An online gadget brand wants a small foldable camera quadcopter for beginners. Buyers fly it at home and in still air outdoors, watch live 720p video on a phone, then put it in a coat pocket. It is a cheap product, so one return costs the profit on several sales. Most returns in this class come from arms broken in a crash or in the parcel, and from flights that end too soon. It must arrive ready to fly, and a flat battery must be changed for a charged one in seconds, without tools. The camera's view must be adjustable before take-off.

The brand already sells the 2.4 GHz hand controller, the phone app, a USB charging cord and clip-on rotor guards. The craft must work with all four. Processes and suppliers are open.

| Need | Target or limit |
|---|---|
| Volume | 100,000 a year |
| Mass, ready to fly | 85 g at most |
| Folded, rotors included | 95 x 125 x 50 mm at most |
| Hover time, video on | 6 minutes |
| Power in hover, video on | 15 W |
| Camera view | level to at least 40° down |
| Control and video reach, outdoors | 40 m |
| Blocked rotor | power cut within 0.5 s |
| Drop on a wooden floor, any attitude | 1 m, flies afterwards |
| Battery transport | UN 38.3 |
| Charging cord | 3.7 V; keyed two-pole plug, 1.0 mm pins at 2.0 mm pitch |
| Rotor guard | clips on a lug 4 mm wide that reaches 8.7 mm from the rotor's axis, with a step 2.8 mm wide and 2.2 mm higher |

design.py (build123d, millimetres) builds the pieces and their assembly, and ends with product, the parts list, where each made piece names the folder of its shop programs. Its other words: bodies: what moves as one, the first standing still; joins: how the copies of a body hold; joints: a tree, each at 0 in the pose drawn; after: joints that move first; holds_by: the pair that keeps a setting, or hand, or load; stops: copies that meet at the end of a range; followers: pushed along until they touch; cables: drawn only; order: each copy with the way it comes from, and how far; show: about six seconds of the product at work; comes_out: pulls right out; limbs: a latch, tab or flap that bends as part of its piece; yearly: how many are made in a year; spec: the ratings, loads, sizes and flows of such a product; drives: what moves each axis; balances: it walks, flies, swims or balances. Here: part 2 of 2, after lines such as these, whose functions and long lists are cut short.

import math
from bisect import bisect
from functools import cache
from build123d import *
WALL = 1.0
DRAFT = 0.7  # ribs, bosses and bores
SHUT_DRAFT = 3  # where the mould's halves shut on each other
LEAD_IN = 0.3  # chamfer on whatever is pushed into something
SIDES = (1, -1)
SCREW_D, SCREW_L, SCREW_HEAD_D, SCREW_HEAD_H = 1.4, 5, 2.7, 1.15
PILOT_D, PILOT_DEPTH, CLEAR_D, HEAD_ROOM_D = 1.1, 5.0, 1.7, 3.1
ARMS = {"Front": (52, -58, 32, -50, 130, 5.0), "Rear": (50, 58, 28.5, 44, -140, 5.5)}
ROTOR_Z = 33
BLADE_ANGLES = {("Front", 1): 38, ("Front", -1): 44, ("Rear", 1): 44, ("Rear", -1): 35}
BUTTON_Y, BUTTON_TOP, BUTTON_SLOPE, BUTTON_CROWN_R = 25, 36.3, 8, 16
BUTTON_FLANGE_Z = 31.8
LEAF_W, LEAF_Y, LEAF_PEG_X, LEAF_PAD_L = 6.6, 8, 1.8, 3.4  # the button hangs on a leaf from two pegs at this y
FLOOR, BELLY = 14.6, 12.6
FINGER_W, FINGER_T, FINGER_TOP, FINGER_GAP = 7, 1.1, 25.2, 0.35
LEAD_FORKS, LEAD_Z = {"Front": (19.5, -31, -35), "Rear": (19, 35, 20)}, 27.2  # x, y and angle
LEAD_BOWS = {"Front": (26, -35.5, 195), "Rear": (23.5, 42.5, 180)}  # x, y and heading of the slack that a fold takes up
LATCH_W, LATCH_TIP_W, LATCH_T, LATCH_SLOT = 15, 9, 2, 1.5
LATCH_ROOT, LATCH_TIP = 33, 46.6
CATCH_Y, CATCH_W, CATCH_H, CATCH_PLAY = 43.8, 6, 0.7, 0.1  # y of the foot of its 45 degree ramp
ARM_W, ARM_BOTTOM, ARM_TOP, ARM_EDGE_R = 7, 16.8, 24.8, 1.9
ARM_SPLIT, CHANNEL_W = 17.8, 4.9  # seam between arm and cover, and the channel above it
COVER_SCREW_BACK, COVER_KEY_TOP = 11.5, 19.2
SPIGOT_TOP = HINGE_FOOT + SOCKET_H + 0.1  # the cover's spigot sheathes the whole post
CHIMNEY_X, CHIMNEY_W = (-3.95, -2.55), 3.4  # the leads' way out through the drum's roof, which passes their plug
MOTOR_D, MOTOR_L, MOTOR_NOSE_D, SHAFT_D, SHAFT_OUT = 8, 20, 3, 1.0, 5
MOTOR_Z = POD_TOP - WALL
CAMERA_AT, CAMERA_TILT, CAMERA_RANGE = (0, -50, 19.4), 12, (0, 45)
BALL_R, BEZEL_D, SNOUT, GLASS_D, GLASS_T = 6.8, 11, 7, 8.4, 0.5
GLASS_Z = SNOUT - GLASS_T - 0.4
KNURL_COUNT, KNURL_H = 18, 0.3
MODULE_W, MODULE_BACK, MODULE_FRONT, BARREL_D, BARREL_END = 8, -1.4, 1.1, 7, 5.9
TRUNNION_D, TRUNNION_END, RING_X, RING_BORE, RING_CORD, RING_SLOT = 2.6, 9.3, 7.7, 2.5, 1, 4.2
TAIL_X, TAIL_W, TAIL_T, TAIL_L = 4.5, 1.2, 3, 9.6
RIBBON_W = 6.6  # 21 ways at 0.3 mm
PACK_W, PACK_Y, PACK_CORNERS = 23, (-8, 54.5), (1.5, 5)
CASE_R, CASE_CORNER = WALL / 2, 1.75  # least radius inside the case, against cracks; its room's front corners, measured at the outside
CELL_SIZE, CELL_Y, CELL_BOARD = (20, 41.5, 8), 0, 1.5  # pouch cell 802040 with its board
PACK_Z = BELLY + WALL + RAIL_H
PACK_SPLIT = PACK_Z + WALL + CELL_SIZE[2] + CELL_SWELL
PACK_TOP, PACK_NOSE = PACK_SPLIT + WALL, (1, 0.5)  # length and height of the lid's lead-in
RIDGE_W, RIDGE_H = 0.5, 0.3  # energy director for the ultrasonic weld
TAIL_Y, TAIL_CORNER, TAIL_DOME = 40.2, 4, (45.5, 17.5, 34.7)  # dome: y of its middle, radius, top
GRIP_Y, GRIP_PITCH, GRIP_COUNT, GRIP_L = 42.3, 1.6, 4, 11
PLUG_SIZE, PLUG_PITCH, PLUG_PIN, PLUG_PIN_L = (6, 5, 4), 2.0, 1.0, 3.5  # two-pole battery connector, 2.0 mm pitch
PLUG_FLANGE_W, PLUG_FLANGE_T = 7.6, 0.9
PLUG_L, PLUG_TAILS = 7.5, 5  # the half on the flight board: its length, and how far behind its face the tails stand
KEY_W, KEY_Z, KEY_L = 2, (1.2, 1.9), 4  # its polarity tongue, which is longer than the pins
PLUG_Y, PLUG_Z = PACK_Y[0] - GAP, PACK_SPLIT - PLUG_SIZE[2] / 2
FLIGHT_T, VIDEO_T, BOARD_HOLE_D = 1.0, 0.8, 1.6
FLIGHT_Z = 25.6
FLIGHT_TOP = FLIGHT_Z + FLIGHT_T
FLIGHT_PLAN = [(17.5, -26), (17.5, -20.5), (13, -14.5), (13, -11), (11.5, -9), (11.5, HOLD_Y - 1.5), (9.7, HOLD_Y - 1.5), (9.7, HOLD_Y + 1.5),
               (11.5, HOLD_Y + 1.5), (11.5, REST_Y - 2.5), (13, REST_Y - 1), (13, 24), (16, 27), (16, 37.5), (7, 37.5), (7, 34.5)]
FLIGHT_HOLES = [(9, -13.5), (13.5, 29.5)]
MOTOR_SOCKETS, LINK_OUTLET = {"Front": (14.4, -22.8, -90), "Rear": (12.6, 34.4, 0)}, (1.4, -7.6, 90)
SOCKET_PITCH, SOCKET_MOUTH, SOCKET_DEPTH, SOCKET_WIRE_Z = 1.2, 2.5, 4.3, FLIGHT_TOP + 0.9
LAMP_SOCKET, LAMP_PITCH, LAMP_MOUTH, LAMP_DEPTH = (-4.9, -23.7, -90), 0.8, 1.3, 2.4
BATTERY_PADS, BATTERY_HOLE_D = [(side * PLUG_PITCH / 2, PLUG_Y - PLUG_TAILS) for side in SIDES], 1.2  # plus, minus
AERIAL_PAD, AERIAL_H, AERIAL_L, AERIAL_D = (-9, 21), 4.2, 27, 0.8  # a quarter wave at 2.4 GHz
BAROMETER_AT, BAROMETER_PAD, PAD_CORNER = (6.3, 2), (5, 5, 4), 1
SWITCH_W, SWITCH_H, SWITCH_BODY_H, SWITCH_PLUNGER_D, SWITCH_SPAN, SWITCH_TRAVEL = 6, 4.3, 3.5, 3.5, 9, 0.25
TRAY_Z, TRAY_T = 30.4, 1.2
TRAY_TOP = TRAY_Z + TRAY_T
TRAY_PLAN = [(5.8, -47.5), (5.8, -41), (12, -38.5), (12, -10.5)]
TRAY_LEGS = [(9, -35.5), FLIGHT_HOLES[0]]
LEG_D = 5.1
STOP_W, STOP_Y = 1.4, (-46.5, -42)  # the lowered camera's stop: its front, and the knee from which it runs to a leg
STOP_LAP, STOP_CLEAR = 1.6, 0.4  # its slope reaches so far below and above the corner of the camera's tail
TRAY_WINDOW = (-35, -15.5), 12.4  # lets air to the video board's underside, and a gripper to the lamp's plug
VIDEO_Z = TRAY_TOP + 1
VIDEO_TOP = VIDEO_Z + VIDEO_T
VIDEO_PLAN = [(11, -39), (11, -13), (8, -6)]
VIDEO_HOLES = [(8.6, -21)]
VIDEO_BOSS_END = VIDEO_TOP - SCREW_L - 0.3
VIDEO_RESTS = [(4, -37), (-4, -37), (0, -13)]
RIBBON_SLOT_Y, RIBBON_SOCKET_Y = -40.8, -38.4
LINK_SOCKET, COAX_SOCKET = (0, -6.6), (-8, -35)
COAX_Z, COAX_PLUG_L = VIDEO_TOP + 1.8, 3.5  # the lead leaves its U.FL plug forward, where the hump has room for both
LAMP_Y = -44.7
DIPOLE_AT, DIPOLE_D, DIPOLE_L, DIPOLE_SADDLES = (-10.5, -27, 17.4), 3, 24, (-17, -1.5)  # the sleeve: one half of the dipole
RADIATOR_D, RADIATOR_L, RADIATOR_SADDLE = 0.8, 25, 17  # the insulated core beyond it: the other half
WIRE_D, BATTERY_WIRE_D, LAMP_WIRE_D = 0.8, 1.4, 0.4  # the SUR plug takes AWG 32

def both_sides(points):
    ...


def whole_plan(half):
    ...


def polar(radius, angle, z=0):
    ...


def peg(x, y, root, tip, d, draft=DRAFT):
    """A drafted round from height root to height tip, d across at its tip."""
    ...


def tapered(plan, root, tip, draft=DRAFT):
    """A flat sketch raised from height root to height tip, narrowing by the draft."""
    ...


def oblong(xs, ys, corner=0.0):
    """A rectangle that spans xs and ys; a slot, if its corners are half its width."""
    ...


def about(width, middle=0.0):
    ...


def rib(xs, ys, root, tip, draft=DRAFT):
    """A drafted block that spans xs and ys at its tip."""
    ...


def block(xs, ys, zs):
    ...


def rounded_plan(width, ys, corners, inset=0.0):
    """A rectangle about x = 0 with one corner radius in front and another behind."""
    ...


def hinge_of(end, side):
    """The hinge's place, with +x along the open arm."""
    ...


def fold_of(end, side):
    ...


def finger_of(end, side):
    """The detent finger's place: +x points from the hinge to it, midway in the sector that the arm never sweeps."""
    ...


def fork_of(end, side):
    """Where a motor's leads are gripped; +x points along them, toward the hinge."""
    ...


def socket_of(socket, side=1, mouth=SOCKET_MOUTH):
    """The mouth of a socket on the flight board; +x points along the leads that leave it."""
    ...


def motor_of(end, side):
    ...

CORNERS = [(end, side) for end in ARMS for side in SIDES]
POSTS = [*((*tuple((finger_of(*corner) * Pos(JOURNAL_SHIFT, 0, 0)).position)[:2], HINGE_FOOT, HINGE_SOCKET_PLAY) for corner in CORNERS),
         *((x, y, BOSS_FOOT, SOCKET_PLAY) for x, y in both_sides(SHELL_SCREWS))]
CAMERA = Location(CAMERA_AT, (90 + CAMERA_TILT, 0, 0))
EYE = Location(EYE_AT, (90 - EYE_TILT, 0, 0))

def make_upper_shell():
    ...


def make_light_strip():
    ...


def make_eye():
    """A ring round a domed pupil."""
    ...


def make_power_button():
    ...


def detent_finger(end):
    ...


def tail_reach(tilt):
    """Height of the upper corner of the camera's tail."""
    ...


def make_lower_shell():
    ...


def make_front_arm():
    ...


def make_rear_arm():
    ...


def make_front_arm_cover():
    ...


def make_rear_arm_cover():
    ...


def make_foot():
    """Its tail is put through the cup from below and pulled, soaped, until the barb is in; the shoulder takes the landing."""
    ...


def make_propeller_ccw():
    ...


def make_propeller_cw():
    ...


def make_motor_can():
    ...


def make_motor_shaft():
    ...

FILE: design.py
# ================================================================ camera: it looks along +z and tilts about x
def make_camera_bezel():
    r, lip = BEZEL_D / 2, GLASS_Z
    with BuildPart() as bezel:
        with BuildSketch(Plane.XZ):
            with BuildLine():
                neck = (r + 0.1, math.sqrt(BALL_R**2 - (r + 0.1) ** 2))
                RadiusArc((BALL_R, 0), neck, -BALL_R)
                Polyline(neck, (r, SNOUT - 0.4), (r - 0.4, SNOUT), (GLASS_D / 2 + 0.45, SNOUT), (GLASS_D / 2 + 0.05, lip + GLASS_T), (GLASS_D / 2 + 0.05, lip),
                         (BARREL_D / 2 + 0.1, lip), (BARREL_D / 2 + 0.1, lip - WALL), (r - 1.2, lip - WALL), (r - 1.1, 0), (BALL_R, 0))
            make_face()
        revolve(axis=Axis.Z)
        with PolarLocations(0, KNURL_COUNT):  # grip for setting the tilt
            add(tapered(oblong((r - 0.3, r + KNURL_H), about(0.9)), 3.4, SNOUT - 1.4))
        for side in SIDES:  # trunnions
            add(Solid.make_cylinder(TRUNNION_D / 2, TRUNNION_END - 5, Plane((side * 5, 0, 0), z_dir=(side, 0, 0))))
        with BuildSketch():
            RectangleRounded(MODULE_W + 0.15, MODULE_W + 0.15, 1)
        extrude(amount=MODULE_FRONT, mode=Mode.SUBTRACT)
    return bezel.part


def camera_back_openings():
    """Notches for the trunnions and the slot for the ribbon."""
    return [Solid.make_cylinder(TRUNNION_D / 2 + 0.05, 2 * TRUNNION_END, Plane.YZ.offset(-TRUNNION_END)),
            rib(about(RIBBON_W + 0.2), about(1.1), -3, -BALL_R - 0.1)]


def make_camera_back():
    with BuildPart() as back:
        with BuildSketch(Plane.XZ):
            with BuildLine():
                RadiusArc((BALL_R, 0), (0, -BALL_R), BALL_R)
                Line((0, -BALL_R), (0, WALL - BALL_R))
                Bezier((0, WALL - BALL_R), (2.4, WALL - BALL_R), (4.3, -4), (4.4, -2))
                Polyline((4.4, -2), (4.45, 0), (BALL_R, 0))
            make_face()
        revolve(axis=Axis.Z)
        add(rib(about(TAIL_W, TAIL_X), about(TAIL_T), -3.9, -TAIL_L))  # meets both stops
        with BuildSketch():  # the module's base locates both halves
            RectangleRounded(MODULE_W + 0.15, MODULE_W + 0.15, 1)
        extrude(amount=MODULE_BACK - 0.1, mode=Mode.SUBTRACT)
        add(camera_back_openings(), mode=Mode.SUBTRACT)
    return back.part


def make_camera_module():
    with BuildPart() as module:
        with BuildSketch(Plane.XY.offset(MODULE_BACK)):
            RectangleRounded(MODULE_W, MODULE_W, 1)
        extrude(amount=MODULE_FRONT - MODULE_BACK)
        Cylinder(BARREL_D / 2, BARREL_END, align=(Align.CENTER, Align.CENTER, Align.MIN))
        with Locations((0, 0, BARREL_END)):
            CounterSinkHole(1, 2.6, 1.2, 130)
    return module.part


def make_cover_glass():
    """A flat pane, set back in the bezel; the lens is the module's."""
    with BuildPart() as glass:
        Cylinder(GLASS_D / 2, GLASS_T, align=(Align.CENTER, Align.CENTER, Align.MIN))
    return glass.part


def make_friction_ring():
    with BuildPart() as ring:
        Torus((RING_BORE + RING_CORD) / 2, RING_CORD / 2)
    return ring.part


# ================================================================ battery pack
def pack_plan(inset=0.0):
    return rounded_plan(PACK_W, PACK_Y, PACK_CORNERS, inset)


def pack_openings():
    """Notch for the socket and window for the latch."""
    return [rib(about(PLUG_SIZE[0] + 0.1), (PACK_Y[0] - 1, PACK_Y[0] + 1.5), PACK_SPLIT, PACK_SPLIT - PLUG_SIZE[2], SHUT_DRAFT),
            Solid.extrude((Pos(0, 0, PACK_Z) * oblong(about(CATCH_W + 1), (CATCH_Y - CATCH_PLAY, LATCH_TIP + 0.3), CASE_R)).faces()[0],
                          (0, 0, WALL))]


def make_battery_tray():
    floor, socket_x, socket_floor = PACK_Z + WALL, PLUG_SIZE[0] / 2 + 0.05, PLUG_Z - PLUG_SIZE[2] / 2
    cell_end = CELL_Y + CELL_SIZE[1] + 0.5
    with BuildPart() as tray:
        add(tapered(pack_plan(), PACK_SPLIT, PACK_Z))
        fillet(tray.faces().sort_by(Axis.Z)[0].edges(), 0.8)
        room = tapered(rounded_plan(PACK_W, PACK_Y, (CASE_CORNER, PACK_CORNERS[1]), WALL), PACK_SPLIT, floor)
        add(room.fillet(CASE_R, room.faces().sort_by(Axis.Z)[0].edges()), mode=Mode.SUBTRACT)
        add(rib((-PACK_W / 2 + 0.6, PACK_W / 2 - 0.6), (cell_end, cell_end + 0.9), floor - 0.3, floor + 4))
        for side in SIDES:
            add(rib((side * 1.2, side * 2.1), (PACK_Y[0] + 0.6, PACK_Y[0] + PLUG_SIZE[1]), floor - 0.3, socket_floor))
        add(rib((-socket_x, socket_x), (PACK_Y[0] + PLUG_SIZE[1] + 0.1, PACK_Y[0] + PLUG_SIZE[1] + 1), floor - 0.3, socket_floor + 1))
        add(pack_openings(), mode=Mode.SUBTRACT)
    return tray.part


def tail(wall):
    """The domed grip that closes the back, or the room inside it."""
    y, radius, top = TAIL_DOME
    return Solid.make_sphere(radius - wall, Plane((0, y, top - radius), x_dir=(0, 0, -1), z_dir=(0, 1, 0)))


def weld_ridge():
    """A sharp ridge under the lid, along the middle of the tray's rim; it melts away into the weld."""
    base = [Pos(0, 0, PACK_SPLIT) * pack_plan((WALL - way * RIDGE_W) / 2).wire() for way in SIDES]
    crest = [Pos(0, 0, PACK_SPLIT - RIDGE_H) * pack_plan((WALL - way * 0.05) / 2).wire() for way in SIDES]
    outer, inner = (Solid.make_loft(pair, ruled=True) for pair in zip(base, crest))
    return outer - inner - block(about(PLUG_SIZE[0] + 1), about(4, PACK_Y[0]), about(2, PACK_SPLIT))


def make_battery_lid():
    def tail_plan(inset):
        return tapered(rounded_plan(PACK_W, (TAIL_Y, PACK_Y[1]), (TAIL_CORNER, PACK_CORNERS[1]), inset), PACK_SPLIT, 38, 2)

    grip = tail_plan(0.05) & tail(0)
    with BuildPart() as ribs:
        for k in range(GRIP_COUNT):
            y = GRIP_Y + k * GRIP_PITCH
            add(block((-GRIP_L / 2, GRIP_L / 2), (y - 0.35, y + 0.35), (30, 38)))
        add(tail(-0.35), mode=Mode.INTERSECT)
    with BuildPart() as lid:
        add(tapered(pack_plan(), PACK_SPLIT, PACK_TOP))
        with BuildSketch(Plane.YZ):  # lead-in at its nose
            with Locations((PACK_Y[0], PACK_TOP)):
                Polygon((0, -PACK_NOSE[1]), (PACK_NOSE[0], 0), (0, 0), align=None)
        extrude(amount=PACK_W / 2, both=True, mode=Mode.SUBTRACT)
        add(grip.fillet(0.9, [edge for edge in grip.edges() if edge.bounding_box().min.Z > PACK_SPLIT + 1]))
        add(ribs.part)
        add(weld_ridge())
        room = tail_plan(WALL + 0.1) & tail(WALL)
        add(room.fillet(CASE_R, [edge for edge in room.edges() if edge.bounding_box().min.Z > PACK_SPLIT + 1]), mode=Mode.SUBTRACT)
        for side in SIDES:  # lips that locate the lid for welding
            lip = oblong((side * 4.5, side * (PACK_W / 2 - WALL - 0.12)), (PACK_Y[0] + WALL + 0.12, PACK_Y[0] + WALL + 1.1), 0.4)
            add(tapered(lip, PACK_SPLIT, PACK_SPLIT - 1.2))  # rounded like the corner it sits in
            add(rib((side * (PACK_W / 2 - WALL - 1.1), side * (PACK_W / 2 - WALL - 0.12)), (TAIL_Y + 0.3, TAIL_Y + 1.2), PACK_SPLIT, PACK_SPLIT - 0.7))
    return lid.part


def make_cell():
    width, length, thick = CELL_SIZE
    with BuildPart() as cell:
        add(block((-width / 2, width / 2), (CELL_BOARD, length), (0, thick)))
        fillet(cell.edges().filter_by(Axis.Y), 2)
        add(block((1 - width / 2, width / 2 - 1), (0, CELL_BOARD), (1, thick - 0.4)))  # protection board under tape
    return cell.part


def make_battery_plug():
    """The half that hangs under the flight board on its two tails; its mating face is y = 0."""
    width, high, board = PLUG_SIZE[0], PLUG_SIZE[2], FLIGHT_Z - PLUG_Z
    with BuildPart() as plug:
        with BuildSketch(Plane.XZ):
            with GridLocations(PLUG_PITCH, 0, 2, 1):
                Circle(PLUG_PIN / 2)
        extrude(amount=-PLUG_PIN_L)
        add(block(about(width), (0, -PLUG_L), (-high / 2, board)))
        chamfer(plug.edges().group_by(Axis.Y)[-1], LEAD_IN)
        add(block(about(KEY_W), (0, KEY_L), KEY_Z))
        chamfer(plug.edges().group_by(Axis.Y)[-1], 0.25)
        with BuildSketch(Plane.XY.offset(board)):
            with Locations((0, -PLUG_TAILS)), GridLocations(PLUG_PITCH, 0, 2, 1):
                Circle(PLUG_PIN / 2)
        extrude(amount=FLIGHT_T + 0.6)
    return plug.part


def make_battery_socket():
    """Its flange takes the push and pull of plugging; turned over, the tab under it would keep the pack's lid off."""
    (width, length, high), flange = PLUG_SIZE, (WALL + 0.1, WALL + 0.1 + PLUG_FLANGE_T)
    with BuildPart() as socket:
        add(block(about(width), (0, length), about(high)))
        add(block(about(PLUG_FLANGE_W), flange, about(high)))
        add(block(about(KEY_W), flange, (0, -high / 2 - 1)))
        add(block(about(KEY_W + 0.8), (0, KEY_L + 0.3), (KEY_Z[0] - 0.3, high / 2)), mode=Mode.SUBTRACT)  # groove for the plug's tongue
        with Locations(Plane.XZ), GridLocations(PLUG_PITCH, 0, 2, 1):
            CounterSinkHole(PLUG_PIN / 2, PLUG_PIN / 2 + LEAD_IN, PLUG_PIN_L + 0.5, 90)
    return socket.part


# ================================================================ boards, tray and what is soldered on
def board_plan(half, holes):
    with BuildSketch() as plan:
        Polygon(*whole_plan(half), align=None)
        fillet(plan.vertices(), 0.8)
        with Locations(both_sides(holes)):
            Circle(BOARD_HOLE_D / 2, mode=Mode.SUBTRACT)
    return plan.sketch


def make_flight_board():
    with BuildPart() as board:
        extrude(board_plan(FLIGHT_PLAN, FLIGHT_HOLES), FLIGHT_T, dir=(0, 0, 1))
        with Locations(BATTERY_PADS):
            Hole(BATTERY_HOLE_D / 2)
    return board.part


def make_video_board():
    with BuildPart() as board:
        extrude(board_plan(VIDEO_PLAN, VIDEO_HOLES), VIDEO_T, dir=(0, 0, 1))
    return board.part


def camera_stop():
    """The lowered camera's tail lies flat against the slope of its tooth; behind that it braces the tray's nose from a leg."""
    tilt, spine = CAMERA_RANGE[1], [*((TAIL_X, y) for y in STOP_Y), TRAY_LEGS[0]]
    slope = Plane(Location(CAMERA_AT, (tilt, 0, 0)) * Location((0, TAIL_L, TAIL_T / 2), (-DRAFT, 0, 0)))
    with BuildSketch() as plan:
        Polygon(*((x + side * STOP_W / 2, y) for side in SIDES for x, y in spine[::side]), align=None)
    with BuildPart() as stop:
        add(tapered(plan.sketch, TRAY_Z, tail_reach(tilt) - STOP_LAP))
        split(bisect_by=slope, keep=Keep.TOP)
        add(tapered(plan.sketch, TRAY_Z, tail_reach(tilt) + STOP_CLEAR))
    return stop.part


def tray_form():
    with BuildPart() as form:
        with BuildSketch(Plane.XY.offset(TRAY_Z)) as plan:
            Polygon(*whole_plan(TRAY_PLAN), align=None)
            fillet(plan.vertices(), 1.5)
        extrude(amount=TRAY_T)
        for x, y in both_sides(TRAY_LEGS):
            add(peg(x, y, TRAY_Z, FLIGHT_TOP, LEG_D))
        for x, y in both_sides(VIDEO_HOLES):
            add(peg(x, y, TRAY_Z, VIDEO_BOSS_END, 3.2))
        add(camera_stop())
    return form.part


def tray_fittings():
    return [peg(x, y, TRAY_TOP, VIDEO_Z, d, 3) for spots, d in ((both_sides(VIDEO_HOLES), 3), (VIDEO_RESTS, 1.4)) for x, y in spots]


def tray_hollow():
    with BuildPart() as hollow:
        for x, y in both_sides(TRAY_LEGS):
            add(peg(x, y, TRAY_TOP, FLIGHT_TOP + WALL, HEAD_ROOM_D - 0.1))
            add(peg(x, y, FLIGHT_TOP + WALL, FLIGHT_TOP, CLEAR_D))
        for x, y in both_sides(VIDEO_HOLES):
            add(peg(x, y, VIDEO_Z, VIDEO_BOSS_END, PILOT_D - 0.1, 0.6))
        with BuildSketch(Plane.XY.offset(TRAY_Z)):
            with Locations((0, RIBBON_SLOT_Y)):
                SlotOverall(RIBBON_W + 1.6, 1.6)
            with Locations((0, LAMP_Y)):  # passes the lamp's plug, but not its flange
                RectangleRounded(CHIMNEY_W, 1.5, 0.3)
            add(oblong(about(TRAY_WINDOW[1]), TRAY_WINDOW[0], 2))
        extrude(amount=TRAY_T)
    return hollow.part


def make_board_tray():
    with BuildPart() as tray:
        add(tray_form())
        add(tray_fittings())
        add(tray_hollow(), mode=Mode.SUBTRACT)
    return tray.part


def make_barometer_foam():
    with BuildPart() as foam:
        with BuildSketch():
            RectangleRounded(*BAROMETER_PAD[:2], PAD_CORNER)
        extrude(amount=BAROMETER_PAD[2])
    return foam.part


def make_switch_body():
    with BuildPart() as body:
        Box(SWITCH_W, SWITCH_W, SWITCH_BODY_H, align=(Align.CENTER, Align.CENTER, Align.MIN))
        with GridLocations(0, 4.5, 1, 2):
            Box(SWITCH_SPAN, 0.7, 0.3, align=(Align.CENTER, Align.CENTER, Align.MIN))
        with Locations((0, 0, SWITCH_BODY_H)):
            Hole(SWITCH_PLUNGER_D / 2 + 0.1, 0.8 + SWITCH_TRAVEL)
    return body.part


def make_switch_plunger():
    with BuildPart() as plunger:
        with Locations((0, 0, SWITCH_H)):
            Cylinder(SWITCH_PLUNGER_D / 2, SWITCH_H - SWITCH_BODY_H + 0.8, align=(Align.CENTER, Align.CENTER, Align.MAX))
        chamfer(plunger.faces().sort_by(Axis.Z)[-1].edges(), 0.15)
    return plunger.part


def make_lamp():
    with BuildPart() as lamp:
        Cylinder(1.5, 5.2, align=(Align.CENTER, Align.CENTER, Align.MIN))
        fillet(lamp.edges().group_by(Axis.Z)[-1], 1.4)
        Cylinder(1.9, 1, align=(Align.CENTER, Align.CENTER, Align.MIN))
        with GridLocations(2.54, 0, 2, 1):
            Box(0.5, 0.5, 2, align=(Align.CENTER, Align.CENTER, Align.MAX))
    return lamp.part


def make_radio_aerial():
    with BuildPart() as aerial:
        with BuildLine(Plane.YZ):
            FilletPolyline((0, 0), (0, AERIAL_H), (-AERIAL_L, AERIAL_H), radius=2)
        with BuildSketch():
            Circle(AERIAL_D / 2)
        sweep()
    return aerial.part


def make_wifi_aerial():
    with BuildPart() as aerial:
        Cylinder(DIPOLE_D / 2, DIPOLE_L, rotation=(0, 90, 0))
        chamfer(aerial.edges().filter_by(GeomType.CIRCLE), 0.6)
        with BuildSketch(Plane.YZ.offset(DIPOLE_L / 2)):
            Circle(RADIATOR_D / 2)
        extrude(amount=RADIATOR_L)
    return aerial.part


def make_screw():
    with BuildPart() as screw:
        with BuildSketch(Plane.XZ):
            Polygon((0, -SCREW_L), (0.15, -SCREW_L), (SCREW_D / 2, 1.1 - SCREW_L), (SCREW_D / 2, 0), (SCREW_HEAD_D / 2, 0), (SCREW_HEAD_D / 2, 0.65),
                    (0.95, SCREW_HEAD_H), (0, SCREW_HEAD_H), align=None)
        revolve(axis=Axis.Z)
        with BuildSketch(Plane.XY.offset(SCREW_HEAD_H)):
            Rectangle(1.4, 0.35)
            Rectangle(0.35, 1.4)
        extrude(amount=-0.7, mode=Mode.SUBTRACT)
    return screw.part


# ================================================================ assembly
HAND = {corner: "CW" if (corner[0] == "Front") == (corner[1] > 0) else "CCW" for corner in CORNERS}
CW, CCW = ([corner for corner in CORNERS if HAND[corner] == hand] for hand in ("CW", "CCW"))
UPWARD = Rot(180, 0, 0)  # a screw that goes in from below


def rotor_of(end, side):
    return Location((side * ARMS[end][0], ARMS[end][1], ROTOR_Z), (0, 0, BLADE_ANGLES[end, side]))


if __name__ == "__main__":
    front_arm, rear_arm, front_cover, rear_cover = make_front_arm(), make_rear_arm(), make_front_arm_cover(), make_rear_arm_cover()
    can, shaft, foot, ring, screw = make_motor_can(), make_motor_shaft(), make_foot(), make_friction_ring(), make_screw()
    propeller_cw, propeller_ccw = make_propeller_cw(), make_propeller_ccw()
    assembly = Compound(children=[
        Location((0, 0, 0)) * make_lower_shell(),  # Lower shell-1
        Location((0, 0, 0)) * make_upper_shell(),  # Upper shell-1
        Location((0, 0, 0)) * make_light_strip(),  # Light strip-1
        EYE * make_eye(),  # Eye-1
        Location((0, 0, 0)) * make_power_button(),  # Power button-1
        *[hinge_of("Front", side) * front_arm for side in SIDES],  # Front arm
        *[hinge_of("Rear", side) * rear_arm for side in SIDES],  # Rear arm
        *[hinge_of("Front", side) * front_cover for side in SIDES],  # Front arm cover
        *[hinge_of("Rear", side) * rear_cover for side in SIDES],  # Rear arm cover
        *[motor_of(*corner) * foot for corner in CORNERS],  # Foot
        *[motor_of(*corner) * Pos(0, 0, MOTOR_Z) * can for corner in CW],  # Motor CW
        *[motor_of(*corner) * Pos(0, 0, MOTOR_Z) * can for corner in CCW],  # Motor CCW
        *[motor_of(*corner) * Pos(0, 0, MOTOR_Z) * shaft for corner in CW],  # Motor shaft CW
        *[motor_of(*corner) * Pos(0, 0, MOTOR_Z) * shaft for corner in CCW],  # Motor shaft CCW
        *[rotor_of(*corner) * propeller_cw for corner in CW],  # Propeller CW
        *[rotor_of(*corner) * propeller_ccw for corner in CCW],  # Propeller CCW
        CAMERA * make_camera_bezel(),  # Camera bezel-1
        CAMERA * make_camera_back(),  # Camera back-1
        CAMERA * make_camera_module(),  # Camera module-1
        CAMERA * Pos(0, 0, GLASS_Z) * make_cover_glass(),  # Cover glass-1
        *[CAMERA * Pos(side * RING_X, 0, 0) * Rot(0, 90, 0) * ring for side in SIDES],  # Friction ring
        Location((0, 0, 0)) * make_battery_tray(),  # Battery tray-1
        Location((0, 0, 0)) * make_battery_lid(),  # Battery lid-1
        Location((0, CELL_Y, PACK_Z + WALL)) * make_cell(),  # Battery cell-1
        Location((0, PACK_Y[0], PLUG_Z)) * make_battery_socket(),  # Battery socket-1
        Location((0, PLUG_Y, PLUG_Z)) * make_battery_plug(),  # Battery plug-1
        Location((0, 0, FLIGHT_Z)) * make_flight_board(),  # Flight board-1
        Location((*BAROMETER_AT, FLIGHT_TOP)) * make_barometer_foam(),  # Barometer foam-1
        Location((0, BUTTON_Y, FLIGHT_TOP)) * make_switch_body(),  # Power switch-1
        Location((0, BUTTON_Y, FLIGHT_TOP)) * make_switch_plunger(),  # Switch plunger-1
        Location((*AERIAL_PAD, FLIGHT_TOP)) * make_radio_aerial(),  # Radio aerial-1
        Location((0, 0, 0)) * make_board_tray(),  # Board tray-1
        Location((0, 0, VIDEO_Z)) * make_video_board(),  # Video board-1
        Location((0, LAMP_Y, TRAY_TOP)) * make_lamp(),  # Nose lamp-1
        Location(DIPOLE_AT) * make_wifi_aerial(),  # WiFi aerial-1
        *[Pos(x, y, foot_z - WALL) * UPWARD * screw for x, y, foot_z, _ in POSTS],  # Shell screw
        *[motor_of(*corner) * Pos(-COVER_SCREW_BACK, 0, COVER_KEY_TOP - WALL) * UPWARD * screw for corner in CORNERS],  # Cover screw
        *[Pos(x, y, FLIGHT_TOP + WALL) * screw for x, y in both_sides(TRAY_LEGS)],  # Tray screw
        *[Pos(x, y, z) * screw for holes, z in ((FLIGHT_HOLES[1:], FLIGHT_TOP), (VIDEO_HOLES, VIDEO_TOP)) for x, y in both_sides(holes)],  # Board screw
    ])


# ================================================================ how it moves, is wired and goes together
UP, DOWN, AHEAD, ASTERN = [0, 0, 1], [0, 0, -1], [0, -1, 0], [0, 1, 0]
# Drive, for a winding of 0.7 ohm behind 0.08 ohm in cell, protection, plug and fuse; thrust is net of the wash on wings and arms.
# Hover and weight are those of the design mass, 70 g; as drawn, the craft has about 77 g.
# Hover takes 1.0 N mm and 1.35 A at 17,400 rpm, and heats a motor with 1.3 W. Full throttle gives 1.7 N mm and 2.2 A, and 1.75 times
# the weight, on a fresh cell; 1.45 times at 3.7 V. The motor's lasting 1.8 A is 1.3 N mm.
ROTOR_RATED, ROTOR_PEAK, ROTOR_RPM = 0.0013, 0.0017, 23000  # N m, N m, rpm
DETENT_SWING, LATCH_SWING = 4.9, 4.5  # an arm lets go at about 55 N mm, the pack at about 15 N
LEAF_ROOT = LEAF_Y + 4
LEAF_SWING = math.degrees(SWITCH_TRAVEL / (BUTTON_Y - LEAF_ROOT))


def spot(place, *point):
    return list((place * Pos(*point)).position)


def way(place, *direction):
    return list(((place * Pos(*direction)).position - place.position).normalized())


def names(end, side):
    """What the copies, bodies and joints at one corner are called."""
    corner, hand = (end, side), HAND[end, side]
    pair, four, twin = SIDES.index(side) + 1, CORNERS.index(corner) + 1, (CW if hand == "CW" else CCW).index(corner) + 1
    where = f"{end.lower()} {'left' if side > 0 else 'right'}"
    return {"where": where, "link": f"{where} arm", "fold": f"{where} fold", "rotor": f"{where} rotor", "detent": f"{where} detent",
            "arm": f"{end} arm-{pair}", "cover": f"{end} arm cover-{pair}", "foot": f"Foot-{four}", "screw": f"Cover screw-{four}",
            "can": f"Motor {hand}-{twin}", "shaft": f"Motor shaft {hand}-{twin}", "propeller": f"Propeller {hand}-{twin}"}


NAMES = {corner: names(*corner) for corner in CORNERS}


def stowed(corner):
    """The turn, by hand, that lays a rotor's blades along the body once its arm is folded."""
    return (-BLADE_ANGLES[corner] - fold_of(*corner)) % 180 - 90


def detent(corner):
    place, face = finger_of(*corner), ARMS[corner[0]][5] + FINGER_GAP
    box = (place * detent_finger(corner[0])).bounding_box()
    return {"name": NAMES[corner]["detent"], "of": "Lower shell-1", "box": [[box.min.X, box.min.Y, FLOOR + WALL + 0.1], list(box.max + (0, 0, 0.1))],
            "at": spot(place, face + 0.1 + FINGER_T / 2, 0, FLOOR + WALL), "axis": way(place, 0, 1, 0), "range": [0, DETENT_SWING]}


def plugged(socket, pole, pitch=SOCKET_PITCH, depth=SOCKET_DEPTH):
    """A lead's last stretch: into the socket's mouth, and down to the contact that lies so many pitches off its middle."""
    across, inward = pole * pitch, way(socket, -1, 0, 0)
    return [(spot(socket, 0, across, 0), inward), (spot(socket, -depth, across, FLIGHT_TOP + 0.2 - SOCKET_WIRE_Z), inward)]

def motor_lead(corner, k):
    """Up the pod's duct, along the channel, round the drum's sleeve, out through its roof, in a slack bow to the fork, and to its plug."""
    (end, side), s, link = corner, SIDES[k] * corner[1], NAMES[corner]["link"]
    length, ring, cap = ARMS[end][2], -sum(CHIMNEY_X) / 2, MOTOR_Z - MOTOR_L + 0.4
    duct, beside, inboard, low = length - 5.15, s * 0.45, (-1, 0, 0), SPIGOT_TOP + 0.6
    in_arm = [((length, s * MOTOR_D / 5, cap), DOWN), ((length - 2.5, s * 1.1, cap - 2.4), (-1, -s * 0.3, 0)), ((duct, beside, cap + 0.2), UP),
              ((duct - 0.35, beside, 18.2), (-0.1, 0, 1)), ((length - 8, s * 1.3, 21.4), (-1, s * 0.35, 0.25)),
              ((length - COVER_SCREW_BACK, s * 1.95, 21.8), inboard), ((ring + 3.4, s * 1.3, low), inboard),
              (polar(ring, s * 40, low), (-0.72, s * 0.7, 0)), ((0, s * ring, low), inboard),
              (polar(ring, s * 125, low), polar(1, s * 215)), (polar(ring, s * 171, ARM_TOP), UP)]
    fork, socket, lane = fork_of(end, 1), socket_of(MOTOR_SOCKETS[end]), SIDES[k] * (-1 if end == "Rear" else 1)
    bow = Location((*LEAD_BOWS[end][:2], LEAD_Z), (0, 0, LEAD_BOWS[end][2]))
    in_body = [(spot(bow, 0, -lane * 0.6, lane * 0.4), way(bow, 1, 0, 0)), (spot(fork, 0, lane * (WIRE_D / 2 + 0.02), 0), way(fork, -1, 0, 0)),
               *plugged(socket, lane / 2)]
    place, flip = hinge_of(*corner), lambda v: [side * v[0], v[1], v[2]]
    plus = lane * side < 0
    return {"d": WIRE_D, "finish": {"CW": ("blue", "red"), "CCW": ("black", "white")}[HAND[corner]][plus] + " plastic",
            "through": [*([link, spot(place, *at), way(place, *to)] for at, to in in_arm),
                        *(["frame", flip(at), flip(to)] for at, to in in_body)]}


def wire(d, colour, *points, body="frame"):
    return {"d": d, "finish": f"{colour} plastic", "through": [[body, list(at), list(to)] for at, to in points]}


def put(*copies, comes=None, travel=30):
    return {"put": list(copies), "from": comes, "travel": travel} if comes else {"put": list(copies)}


def arm_steps(n):
    """The leads are laid in the open channel, and their plug is passed through the drum's roof, before the cover goes on."""
    return [{"group": f"{n['where']} cover", "steps": [put(n["cover"]), put(n["foot"], comes=DOWN, travel=5)]},
            {"group": n["link"], "steps": [put(n["arm"]), put(n["can"], n["shaft"], comes=DOWN, travel=20),
                                           put(f"@{n['where']} cover", comes=DOWN, travel=15), put(n["screw"], comes=DOWN, travel=8)]},
            put(f"@{n['link']}", comes=UP)]


def made(folder, material, finish):
    return {"folder": folder, "material": material, "finish": finish}


def bought(name, material, finish, grams):
    return {"bought": name, "material": material, "finish": finish, "grams": grams}


def copies(name, count):
    return [f"{name}-{k + 1}" for k in range(count)]


BLACK, GREY = "#1d1d1f plastic", "#3c3c3f plastic"
MOTORS = {hand: f"coreless motor 8 x 20, shaft 1, 3.7 V, 1.8 A, 45000 rpm, leads with keyed 1.2 mm plug, {hand}" for hand in ("CW", "CCW")}
SWITCH = "tactile switch 6 x 6 x 4.3, surface mount, 1.6 N"
SPIN = {n["rotor"]: (-1 if HAND[corner] == "CW" else 1) * 3600 for corner, n in NAMES.items()}

product = {
    "name": "Folding camera quadcopter drone",
    "yearly": 100000,
    "balances": True,
    "pieces": {
        "Lower shell": made("lower_shell", "ABS", BLACK),
        "Upper shell": made("upper_shell", "ABS", "#4a4a4d plastic"),
        "Light strip": made("light_strip", "PC", "#ececec plastic"),  # a milky grade that the lamp shines through
        "Eye": made("eye", "ABS", BLACK),
        "Power button": made("power_button", "ABS", "#4a4a4d plastic"),
        "Front arm": made("front_arm", "ABS", BLACK),
        "Rear arm": made("rear_arm", "ABS", BLACK),
        "Front arm cover": made("front_arm_cover", "ABS", BLACK),
        "Rear arm cover": made("rear_arm_cover", "ABS", BLACK),
        "Foot": made("foot", "silicone", "#d8d8d8 rubber"),
        "Propeller CW": made("propeller_cw", "PA6", GREY),
        "Propeller CCW": made("propeller_ccw", "PA6", GREY),
        "Camera bezel": made("camera_bezel", "ABS", BLACK),
        "Camera back": made("camera_back", "ABS", BLACK),
        "Battery tray": made("battery_tray", "ABS", GREY),
        "Battery lid": made("battery_lid", "ABS", GREY),
        "Board tray": made("board_tray", "ABS", BLACK),
        "Barometer foam": made("barometer_foam", "foam", "black foam"),
        "Flight board": made("flight_board", "FR4", "blue"),
        "Video board": made("video_board", "FR4", "blue"),
        **{f"Motor {hand}": bought(name, "steel, nickel plated", "nickel", 4.7) for hand, name in MOTORS.items()},
        **{f"Motor shaft {hand}": bought(name, "stainless steel", "steel", 0.18) for hand, name in MOTORS.items()},
        "Camera module": bought("camera module 8 x 8, OV3660, 720p as JPEG, 21-way ribbon at 0.3 mm", "plastic and silicon", "black plastic", 0.5),
        "Cover glass": bought("flat coated window 8.4 x 0.5", "glass", "#7f9be0 glass", 0.07),
        "Friction ring": {"bought": "ORING 2.5x1"},
        "Battery cell": bought("lithium polymer pouch cell 802040, 3.7 V, 0.5 Ah, 25 C, with protection board and thermistor",
                               "cell in aluminium foil", "aluminium", 12.5),
        "Battery socket": bought("keyed battery socket, 2 poles of 1.0 mm at 2.0 mm, 9 A, 15 A peak", "nylon and brass", "white plastic", 0.2),
        "Battery plug": bought("keyed right-angle battery plug, 2 pins of 1.0 mm at 2.0 mm, 9 A, 15 A peak", "nylon and brass", "white plastic", 0.4),
        "Power switch": bought(SWITCH, "pa6", "black plastic", 0.25),
        "Switch plunger": bought(SWITCH, "pom", "grey plastic", 0.025),
        "Nose lamp": bought("white LED 3 mm, 3 V, 10 mA, on AWG 32 leads with keyed 0.8 mm plug, JST SUR", "epoxy", "clear", 0.1),
        "Radio aerial": bought("2.4 GHz quarter-wave wire antenna", "tinned copper", "black plastic", 0.1),
        "WiFi aerial": bought("2.4 GHz sleeve dipole antenna 3 x 49, with coaxial lead and U.FL plug", "brass in a sleeve", "black plastic", 0.5),
        **{name: {"bought": "TAPPING 1.4x5"} for name in ("Shell screw", "Cover screw", "Tray screw", "Board screw")},
    },
    "bodies": {
        "frame": ["Lower shell-1"],
        **{n["link"]: [n[k] for k in ("arm", "cover", "foot", "screw", "can")] for n in NAMES.values()},
        **{n["rotor"]: [n["shaft"], n["propeller"]] for n in NAMES.values()},
        "camera": ["Camera bezel-1", "Camera back-1", "Camera module-1", "Cover glass-1", *copies("Friction ring", 2)],
        "battery": ["Battery tray-1", "Battery lid-1", "Battery cell-1", "Battery socket-1"],
        "plunger": ["Switch plunger-1"],
    },
    "joins": [
        *([n["can"], n["arm"], "press"] for n in NAMES.values()),  # and shut in between the pod's roof and the cup's ribs
        *([n["propeller"], n["shaft"], "press"] for n in NAMES.values()),
        *([n["foot"], n["cover"], "snap"] for n in NAMES.values()),
        ["Light strip-1", "Upper shell-1", "glue"],
        ["Eye-1", "Upper shell-1", "glue"],
        ["Power button-1", "Upper shell-1", "glue"],  # at the end of its leaf
        ["Camera back-1", "Camera bezel-1", "glue"],
        ["Cover glass-1", "Camera bezel-1", "glue"],
        ["Camera module-1", "Camera bezel-1", "glue"],
        *([ring, "Camera bezel-1", "press"] for ring in copies("Friction ring", 2)),  # stretched over the trunnions
        ["Battery lid-1", "Battery tray-1", "weld"],  # ultrasonic, by the ridge under the lid
        ["Battery cell-1", "Battery tray-1", "glue"],  # double-sided tape
        ["Battery plug-1", "Flight board-1", "solder"],
        ["WiFi aerial-1", "Lower shell-1", "glue"],
        ["Nose lamp-1", "Board tray-1", "glue"],
        ["Barometer foam-1", "Flight board-1", "glue"],  # stuck at its rim; it gives way over the sensor and seals nothing
        ["Power switch-1", "Flight board-1", "solder"],
        ["Radio aerial-1", "Flight board-1", "solder"],
    ],
    "joints": [
        *({"name": n["fold"], "type": "hinge", "on": "frame", "moves": n["link"], "at": spot(hinge_of(*corner), 0, 0, ARM_SPLIT + 3), "axis": UP,
           "range": sorted((0, fold_of(*corner))), "after": {n["rotor"]: stowed(corner)}, "holds_by": [n["arm"], "Lower shell-1"]}
          for corner, n in NAMES.items()),
        *({"name": n["rotor"], "type": "hinge", "on": n["link"], "moves": n["rotor"], "at": spot(motor_of(*corner), 0, 0, MOTOR_Z), "axis": UP}
          for corner, n in NAMES.items()),
        {"name": "camera tilt", "type": "hinge", "on": "frame", "moves": "camera", "at": list(CAMERA_AT), "axis": [1, 0, 0],
         "range": [angle - CAMERA_TILT for angle in CAMERA_RANGE], "holds_by": ["Friction ring-1", "Lower shell-1"]},
        {"name": "battery", "type": "slide", "on": "frame", "moves": "battery", "at": [0, 20, PACK_Z + 5], "axis": ASTERN,
         "range": [0, PACK_Y[1] - PACK_Y[0]], "comes_out": True, "holds_by": ["Battery tray-1", "Lower shell-1"]},
        {"name": "power switch", "type": "slide", "on": "frame", "moves": "plunger", "at": [0, BUTTON_Y, FLIGHT_TOP + SWITCH_H], "axis": DOWN,
         "range": [0, SWITCH_TRAVEL], "holds_by": ["Switch plunger-1", "Power switch-1"]},
    ],
    "limbs": [
        *map(detent, CORNERS),
        {"name": "power button", "of": "Power button-1", "at": [0, LEAF_ROOT, BUTTON_FLANGE_Z + WALL / 2], "axis": [-1, 0, 0], "range": [0, LEAF_SWING],
         "box": [[-8, LEAF_ROOT, FLIGHT_TOP], [8, BUTTON_Y + 7, BUTTON_TOP + 2]]},
        {"name": "battery latch", "of": "Lower shell-1", "at": [0, LATCH_ROOT, BELLY + WALL - LATCH_T / 2], "axis": [-1, 0, 0], "range": [0, LATCH_SWING],
         "box": [[-LATCH_W / 2 - 0.4, LATCH_ROOT + 0.6, BELLY - LATCH_T], [LATCH_W / 2 + 0.4, LATCH_TIP + 0.4, PACK_Z + WALL]]},
    ],
    "followers": [  # each is pushed back by its own bending; the catch lies 0.1 clear in its window
        *({"joint": n["detent"], "between": [n["detent"], n["arm"]], "toward": -1} for n in NAMES.values()),
        {"joint": "battery latch", "between": ["battery latch", "Battery tray-1"], "toward": -1},
        {"joint": "power switch", "between": ["Switch plunger-1", "power button"], "toward": -1},
    ],
    "stops": [  # at a fold's stops the arm meets the wall together with its cover
        *({"joint": n["fold"], "at": at, "between": [n["cover"], "Lower shell-1"]} for corner, n in NAMES.items() for at in (0, fold_of(*corner))),
        {"joint": "camera tilt", "at": CAMERA_RANGE[0] - CAMERA_TILT, "between": ["Camera back-1", "Lower shell-1"]},
        {"joint": "camera tilt", "at": CAMERA_RANGE[1] - CAMERA_TILT, "between": ["Camera back-1", "Board tray-1"]},
        {"joint": "battery", "at": 0, "between": ["Battery tray-1", "Lower shell-1"]},
    ],
    "drives": [{"joint": n["rotor"], "by": [n["can"], n["shaft"]], "rated": ROTOR_RATED, "peak": ROTOR_PEAK, "speed": ROTOR_RPM * 6}
               for n in NAMES.values()],
    # Rails
    #   VBAT 3.7 V, 9.5 A at most: cell with its protection board, pack leads, keyed socket, plug J1 on the flight board, 12 A fuse F1, shunt R26
    #   +3V0 3.0 V, 50 mA: flight board U1, latched on by the power switch; controller, inertial sensor, barometer, radio, shunt amplifier
    #   VCAM 3.7 V, 0.3 A, 0.5 A in bursts: flight board Q5, and the step-up converter U7, which holds +5V down to an empty cell
#   +5V 5 V, 0.2 A: flight board J6, link, video board J1; a step-down converter there makes 3.3 V, and two regulators 2.8 V and 1.5 V from that
# Loads
    #   four motors, 1.35 A each in hover and 2.2 A at full throttle: flight board Q1 to Q4, sockets J2 to J5, two leads each;
    #   gate pull-downs stop them in reset
    #   nose lamp, 10 mA: flight board Q7, socket J7, two leads
    #   camera module: video board J2, ribbon; WiFi aerial: video board J3, coaxial lead
    # The firmware cuts the gates on a stop command, a lost signal or an impact, and when the shunt reads a fifth more than the throttles
    # ask for during 0.3 s, as with one blocked rotor. After three minutes at rest it switches VCAM off. The stop button sits on the hand controller.
    # That controller and the USB charging cord are separate goods and are left out
    "cables": [
        *(motor_lead(corner, k) for corner in CORNERS for k in (0, 1)),
        *(wire(BATTERY_WIRE_D, colour, ((side, CELL_Y, PLUG_Z), AHEAD), ((side, PACK_Y[0] + PLUG_SIZE[1], PLUG_Z), AHEAD), body="battery")
          for side, colour in zip(SIDES, ("red", "black"))),
        *(wire(0.6, colour, ((k, LINK_SOCKET[1], VIDEO_TOP + 1.4), ASTERN), ((LINK_OUTLET[0] / 2 + k, LINK_SOCKET[1] + 5, TRAY_Z + 0.8), DOWN),
               *plugged(socket_of(LINK_OUTLET), -k))
          for k, colour in zip((-1, 0, 1), ("red", "black", "yellow"))),
        *(wire(LAMP_WIRE_D, colour, ((side * 1.27, LAMP_Y, TRAY_TOP - 2), DOWN), ((side * 1.27 - 2.4, LAMP_Y, 26.8 - 0.4 * side), (-1, 0, 0)),
               ((-5.2 + 0.5 * side, LAMP_Y + 4.5, 27 - 0.4 * side), ASTERN), ((-5 + 0.5 * side, -32, 28), ASTERN),
               *plugged(socket_of(LAMP_SOCKET, mouth=LAMP_MOUTH), side / 2, LAMP_PITCH, LAMP_DEPTH))
          for side, colour in zip(SIDES, ("black", "red"))),
        wire(0.8, "grey", ((DIPOLE_AT[0] - DIPOLE_L / 2, *DIPOLE_AT[1:]), (-1, 0, 0)), ((-25, -27.2, 20), UP), ((-22.4, -27.4, 22.6), (1, 0, 0)),
             ((-16.5, -29, 23), (1, -0.7, 0.3)), ((-12.3, -38, 24), (0.35, -1, 0.15)), ((-8.5, -43, 30.5), UP),
             ((COAX_SOCKET[0], COAX_SOCKET[1] - COAX_PLUG_L, COAX_Z), ASTERN), ((*COAX_SOCKET, COAX_Z), ASTERN)),
        {"d": 0.3, "finish": "orange plastic", "through": [  # the camera's flat ribbon, given by its thickness
            *(["camera", spot(CAMERA, 0, 0, z), way(CAMERA, 0, 0, -1)] for z in (MODULE_BACK, -BALL_R - 0.2)),
            ["frame", [0, RIBBON_SLOT_Y + 3.6, 25], UP], ["frame", [0, RIBBON_SLOT_Y, TRAY_Z - 0.5], UP], ["frame", [0, RIBBON_SLOT_Y, VIDEO_Z], UP],
            ["frame", [0, RIBBON_SOCKET_Y, VIDEO_TOP + 0.8], ASTERN]]},
    ],
    "order": [
        put("Lower shell-1"),
        put("WiFi aerial-1", comes=UP, travel=15),  # with its lead
        *(step for n in NAMES.values() for step in arm_steps(n)),
        {"group": "camera", "steps": [
            put("Camera bezel-1"), put("Cover glass-1", comes=way(CAMERA, 0, 0, 1), travel=4), put("Camera module-1", comes=way(CAMERA, 0, 0, -1), travel=10),
            put("Camera back-1", comes=way(CAMERA, 0, 0, -1), travel=6),
            *(put(ring, comes=[side, 0, 0], travel=4) for side, ring in zip(SIDES, copies("Friction ring", 2)))]},
        put("@camera", comes=UP, travel=20),
        {"group": "flight board", "steps": [put("Flight board-1"), put("Power switch-1", "Switch plunger-1", comes=UP, travel=6),
                                            put("Battery plug-1", comes=DOWN, travel=4), put("Radio aerial-1", "Barometer foam-1", comes=UP, travel=6)]},
        put("@flight board", comes=UP, travel=10),
        put("Board screw-1", "Board screw-2", comes=UP, travel=10),  # then the motors are plugged in and their leads pressed into the forks
        {"group": "tray", "steps": [put("Board tray-1"), put("Nose lamp-1", comes=UP, travel=5)]},
        put("@tray", comes=UP, travel=10),  # over the ribbon; the lamp is plugged in through its window
        put(*copies("Tray screw", 4), comes=UP, travel=12),
        put("Video board-1", comes=UP, travel=10),
        put("Board screw-3", "Board screw-4", comes=UP, travel=10),  # then ribbon, link and aerial are plugged in
        {"group": "upper shell", "steps": [put("Upper shell-1"), put("Light strip-1", "Power button-1", comes=DOWN, travel=25),
                                           put("Eye-1", comes=way(EYE, 0, 0, 1), travel=5)]},
        put("@upper shell", comes=UP),
        put(*copies("Shell screw", 8), comes=DOWN, travel=16),
        put(*(n["propeller"] for n in NAMES.values()), comes=UP, travel=8),
        {"group": "battery", "steps": [put("Battery tray-1"), put("Battery cell-1", "Battery socket-1", comes=UP, travel=12),
                                       put("Battery lid-1", comes=UP, travel=6)]},
        put("@battery", comes=ASTERN, travel=65),
    ],
    "show": [
        {"move": {"power button": LEAF_SWING}, "seconds": 0.2},
        {"move": {"power button": 0}, "light": True, "seconds": 0.2},
        {"move": {**SPIN, "camera tilt": CAMERA_RANGE[1] - CAMERA_TILT}, "seconds": 2.4, "steady": True},
        {"move": {**{n["rotor"]: SPIN[n["rotor"]] + stowed(corner) for corner, n in NAMES.items()}, "camera tilt": 0}, "seconds": 0.6},
        {"move": {n["fold"]: fold_of(*corner) for corner, n in NAMES.items() if corner[0] == "Rear"}, "seconds": 0.8},
        {"move": {n["fold"]: fold_of(*corner) for corner, n in NAMES.items() if corner[0] == "Front"}, "seconds": 0.8},
        {"move": {n["fold"]: 0 for corner, n in NAMES.items() if corner[0] == "Front"}, "seconds": 0.7},
        {"move": {n["fold"]: 0 for corner, n in NAMES.items() if corner[0] == "Rear"}, "seconds": 0.7},
    ],
    "spec": {"grams": 77, "volts": 3.7, "watts": 17, "run_hours": 0.1},
}
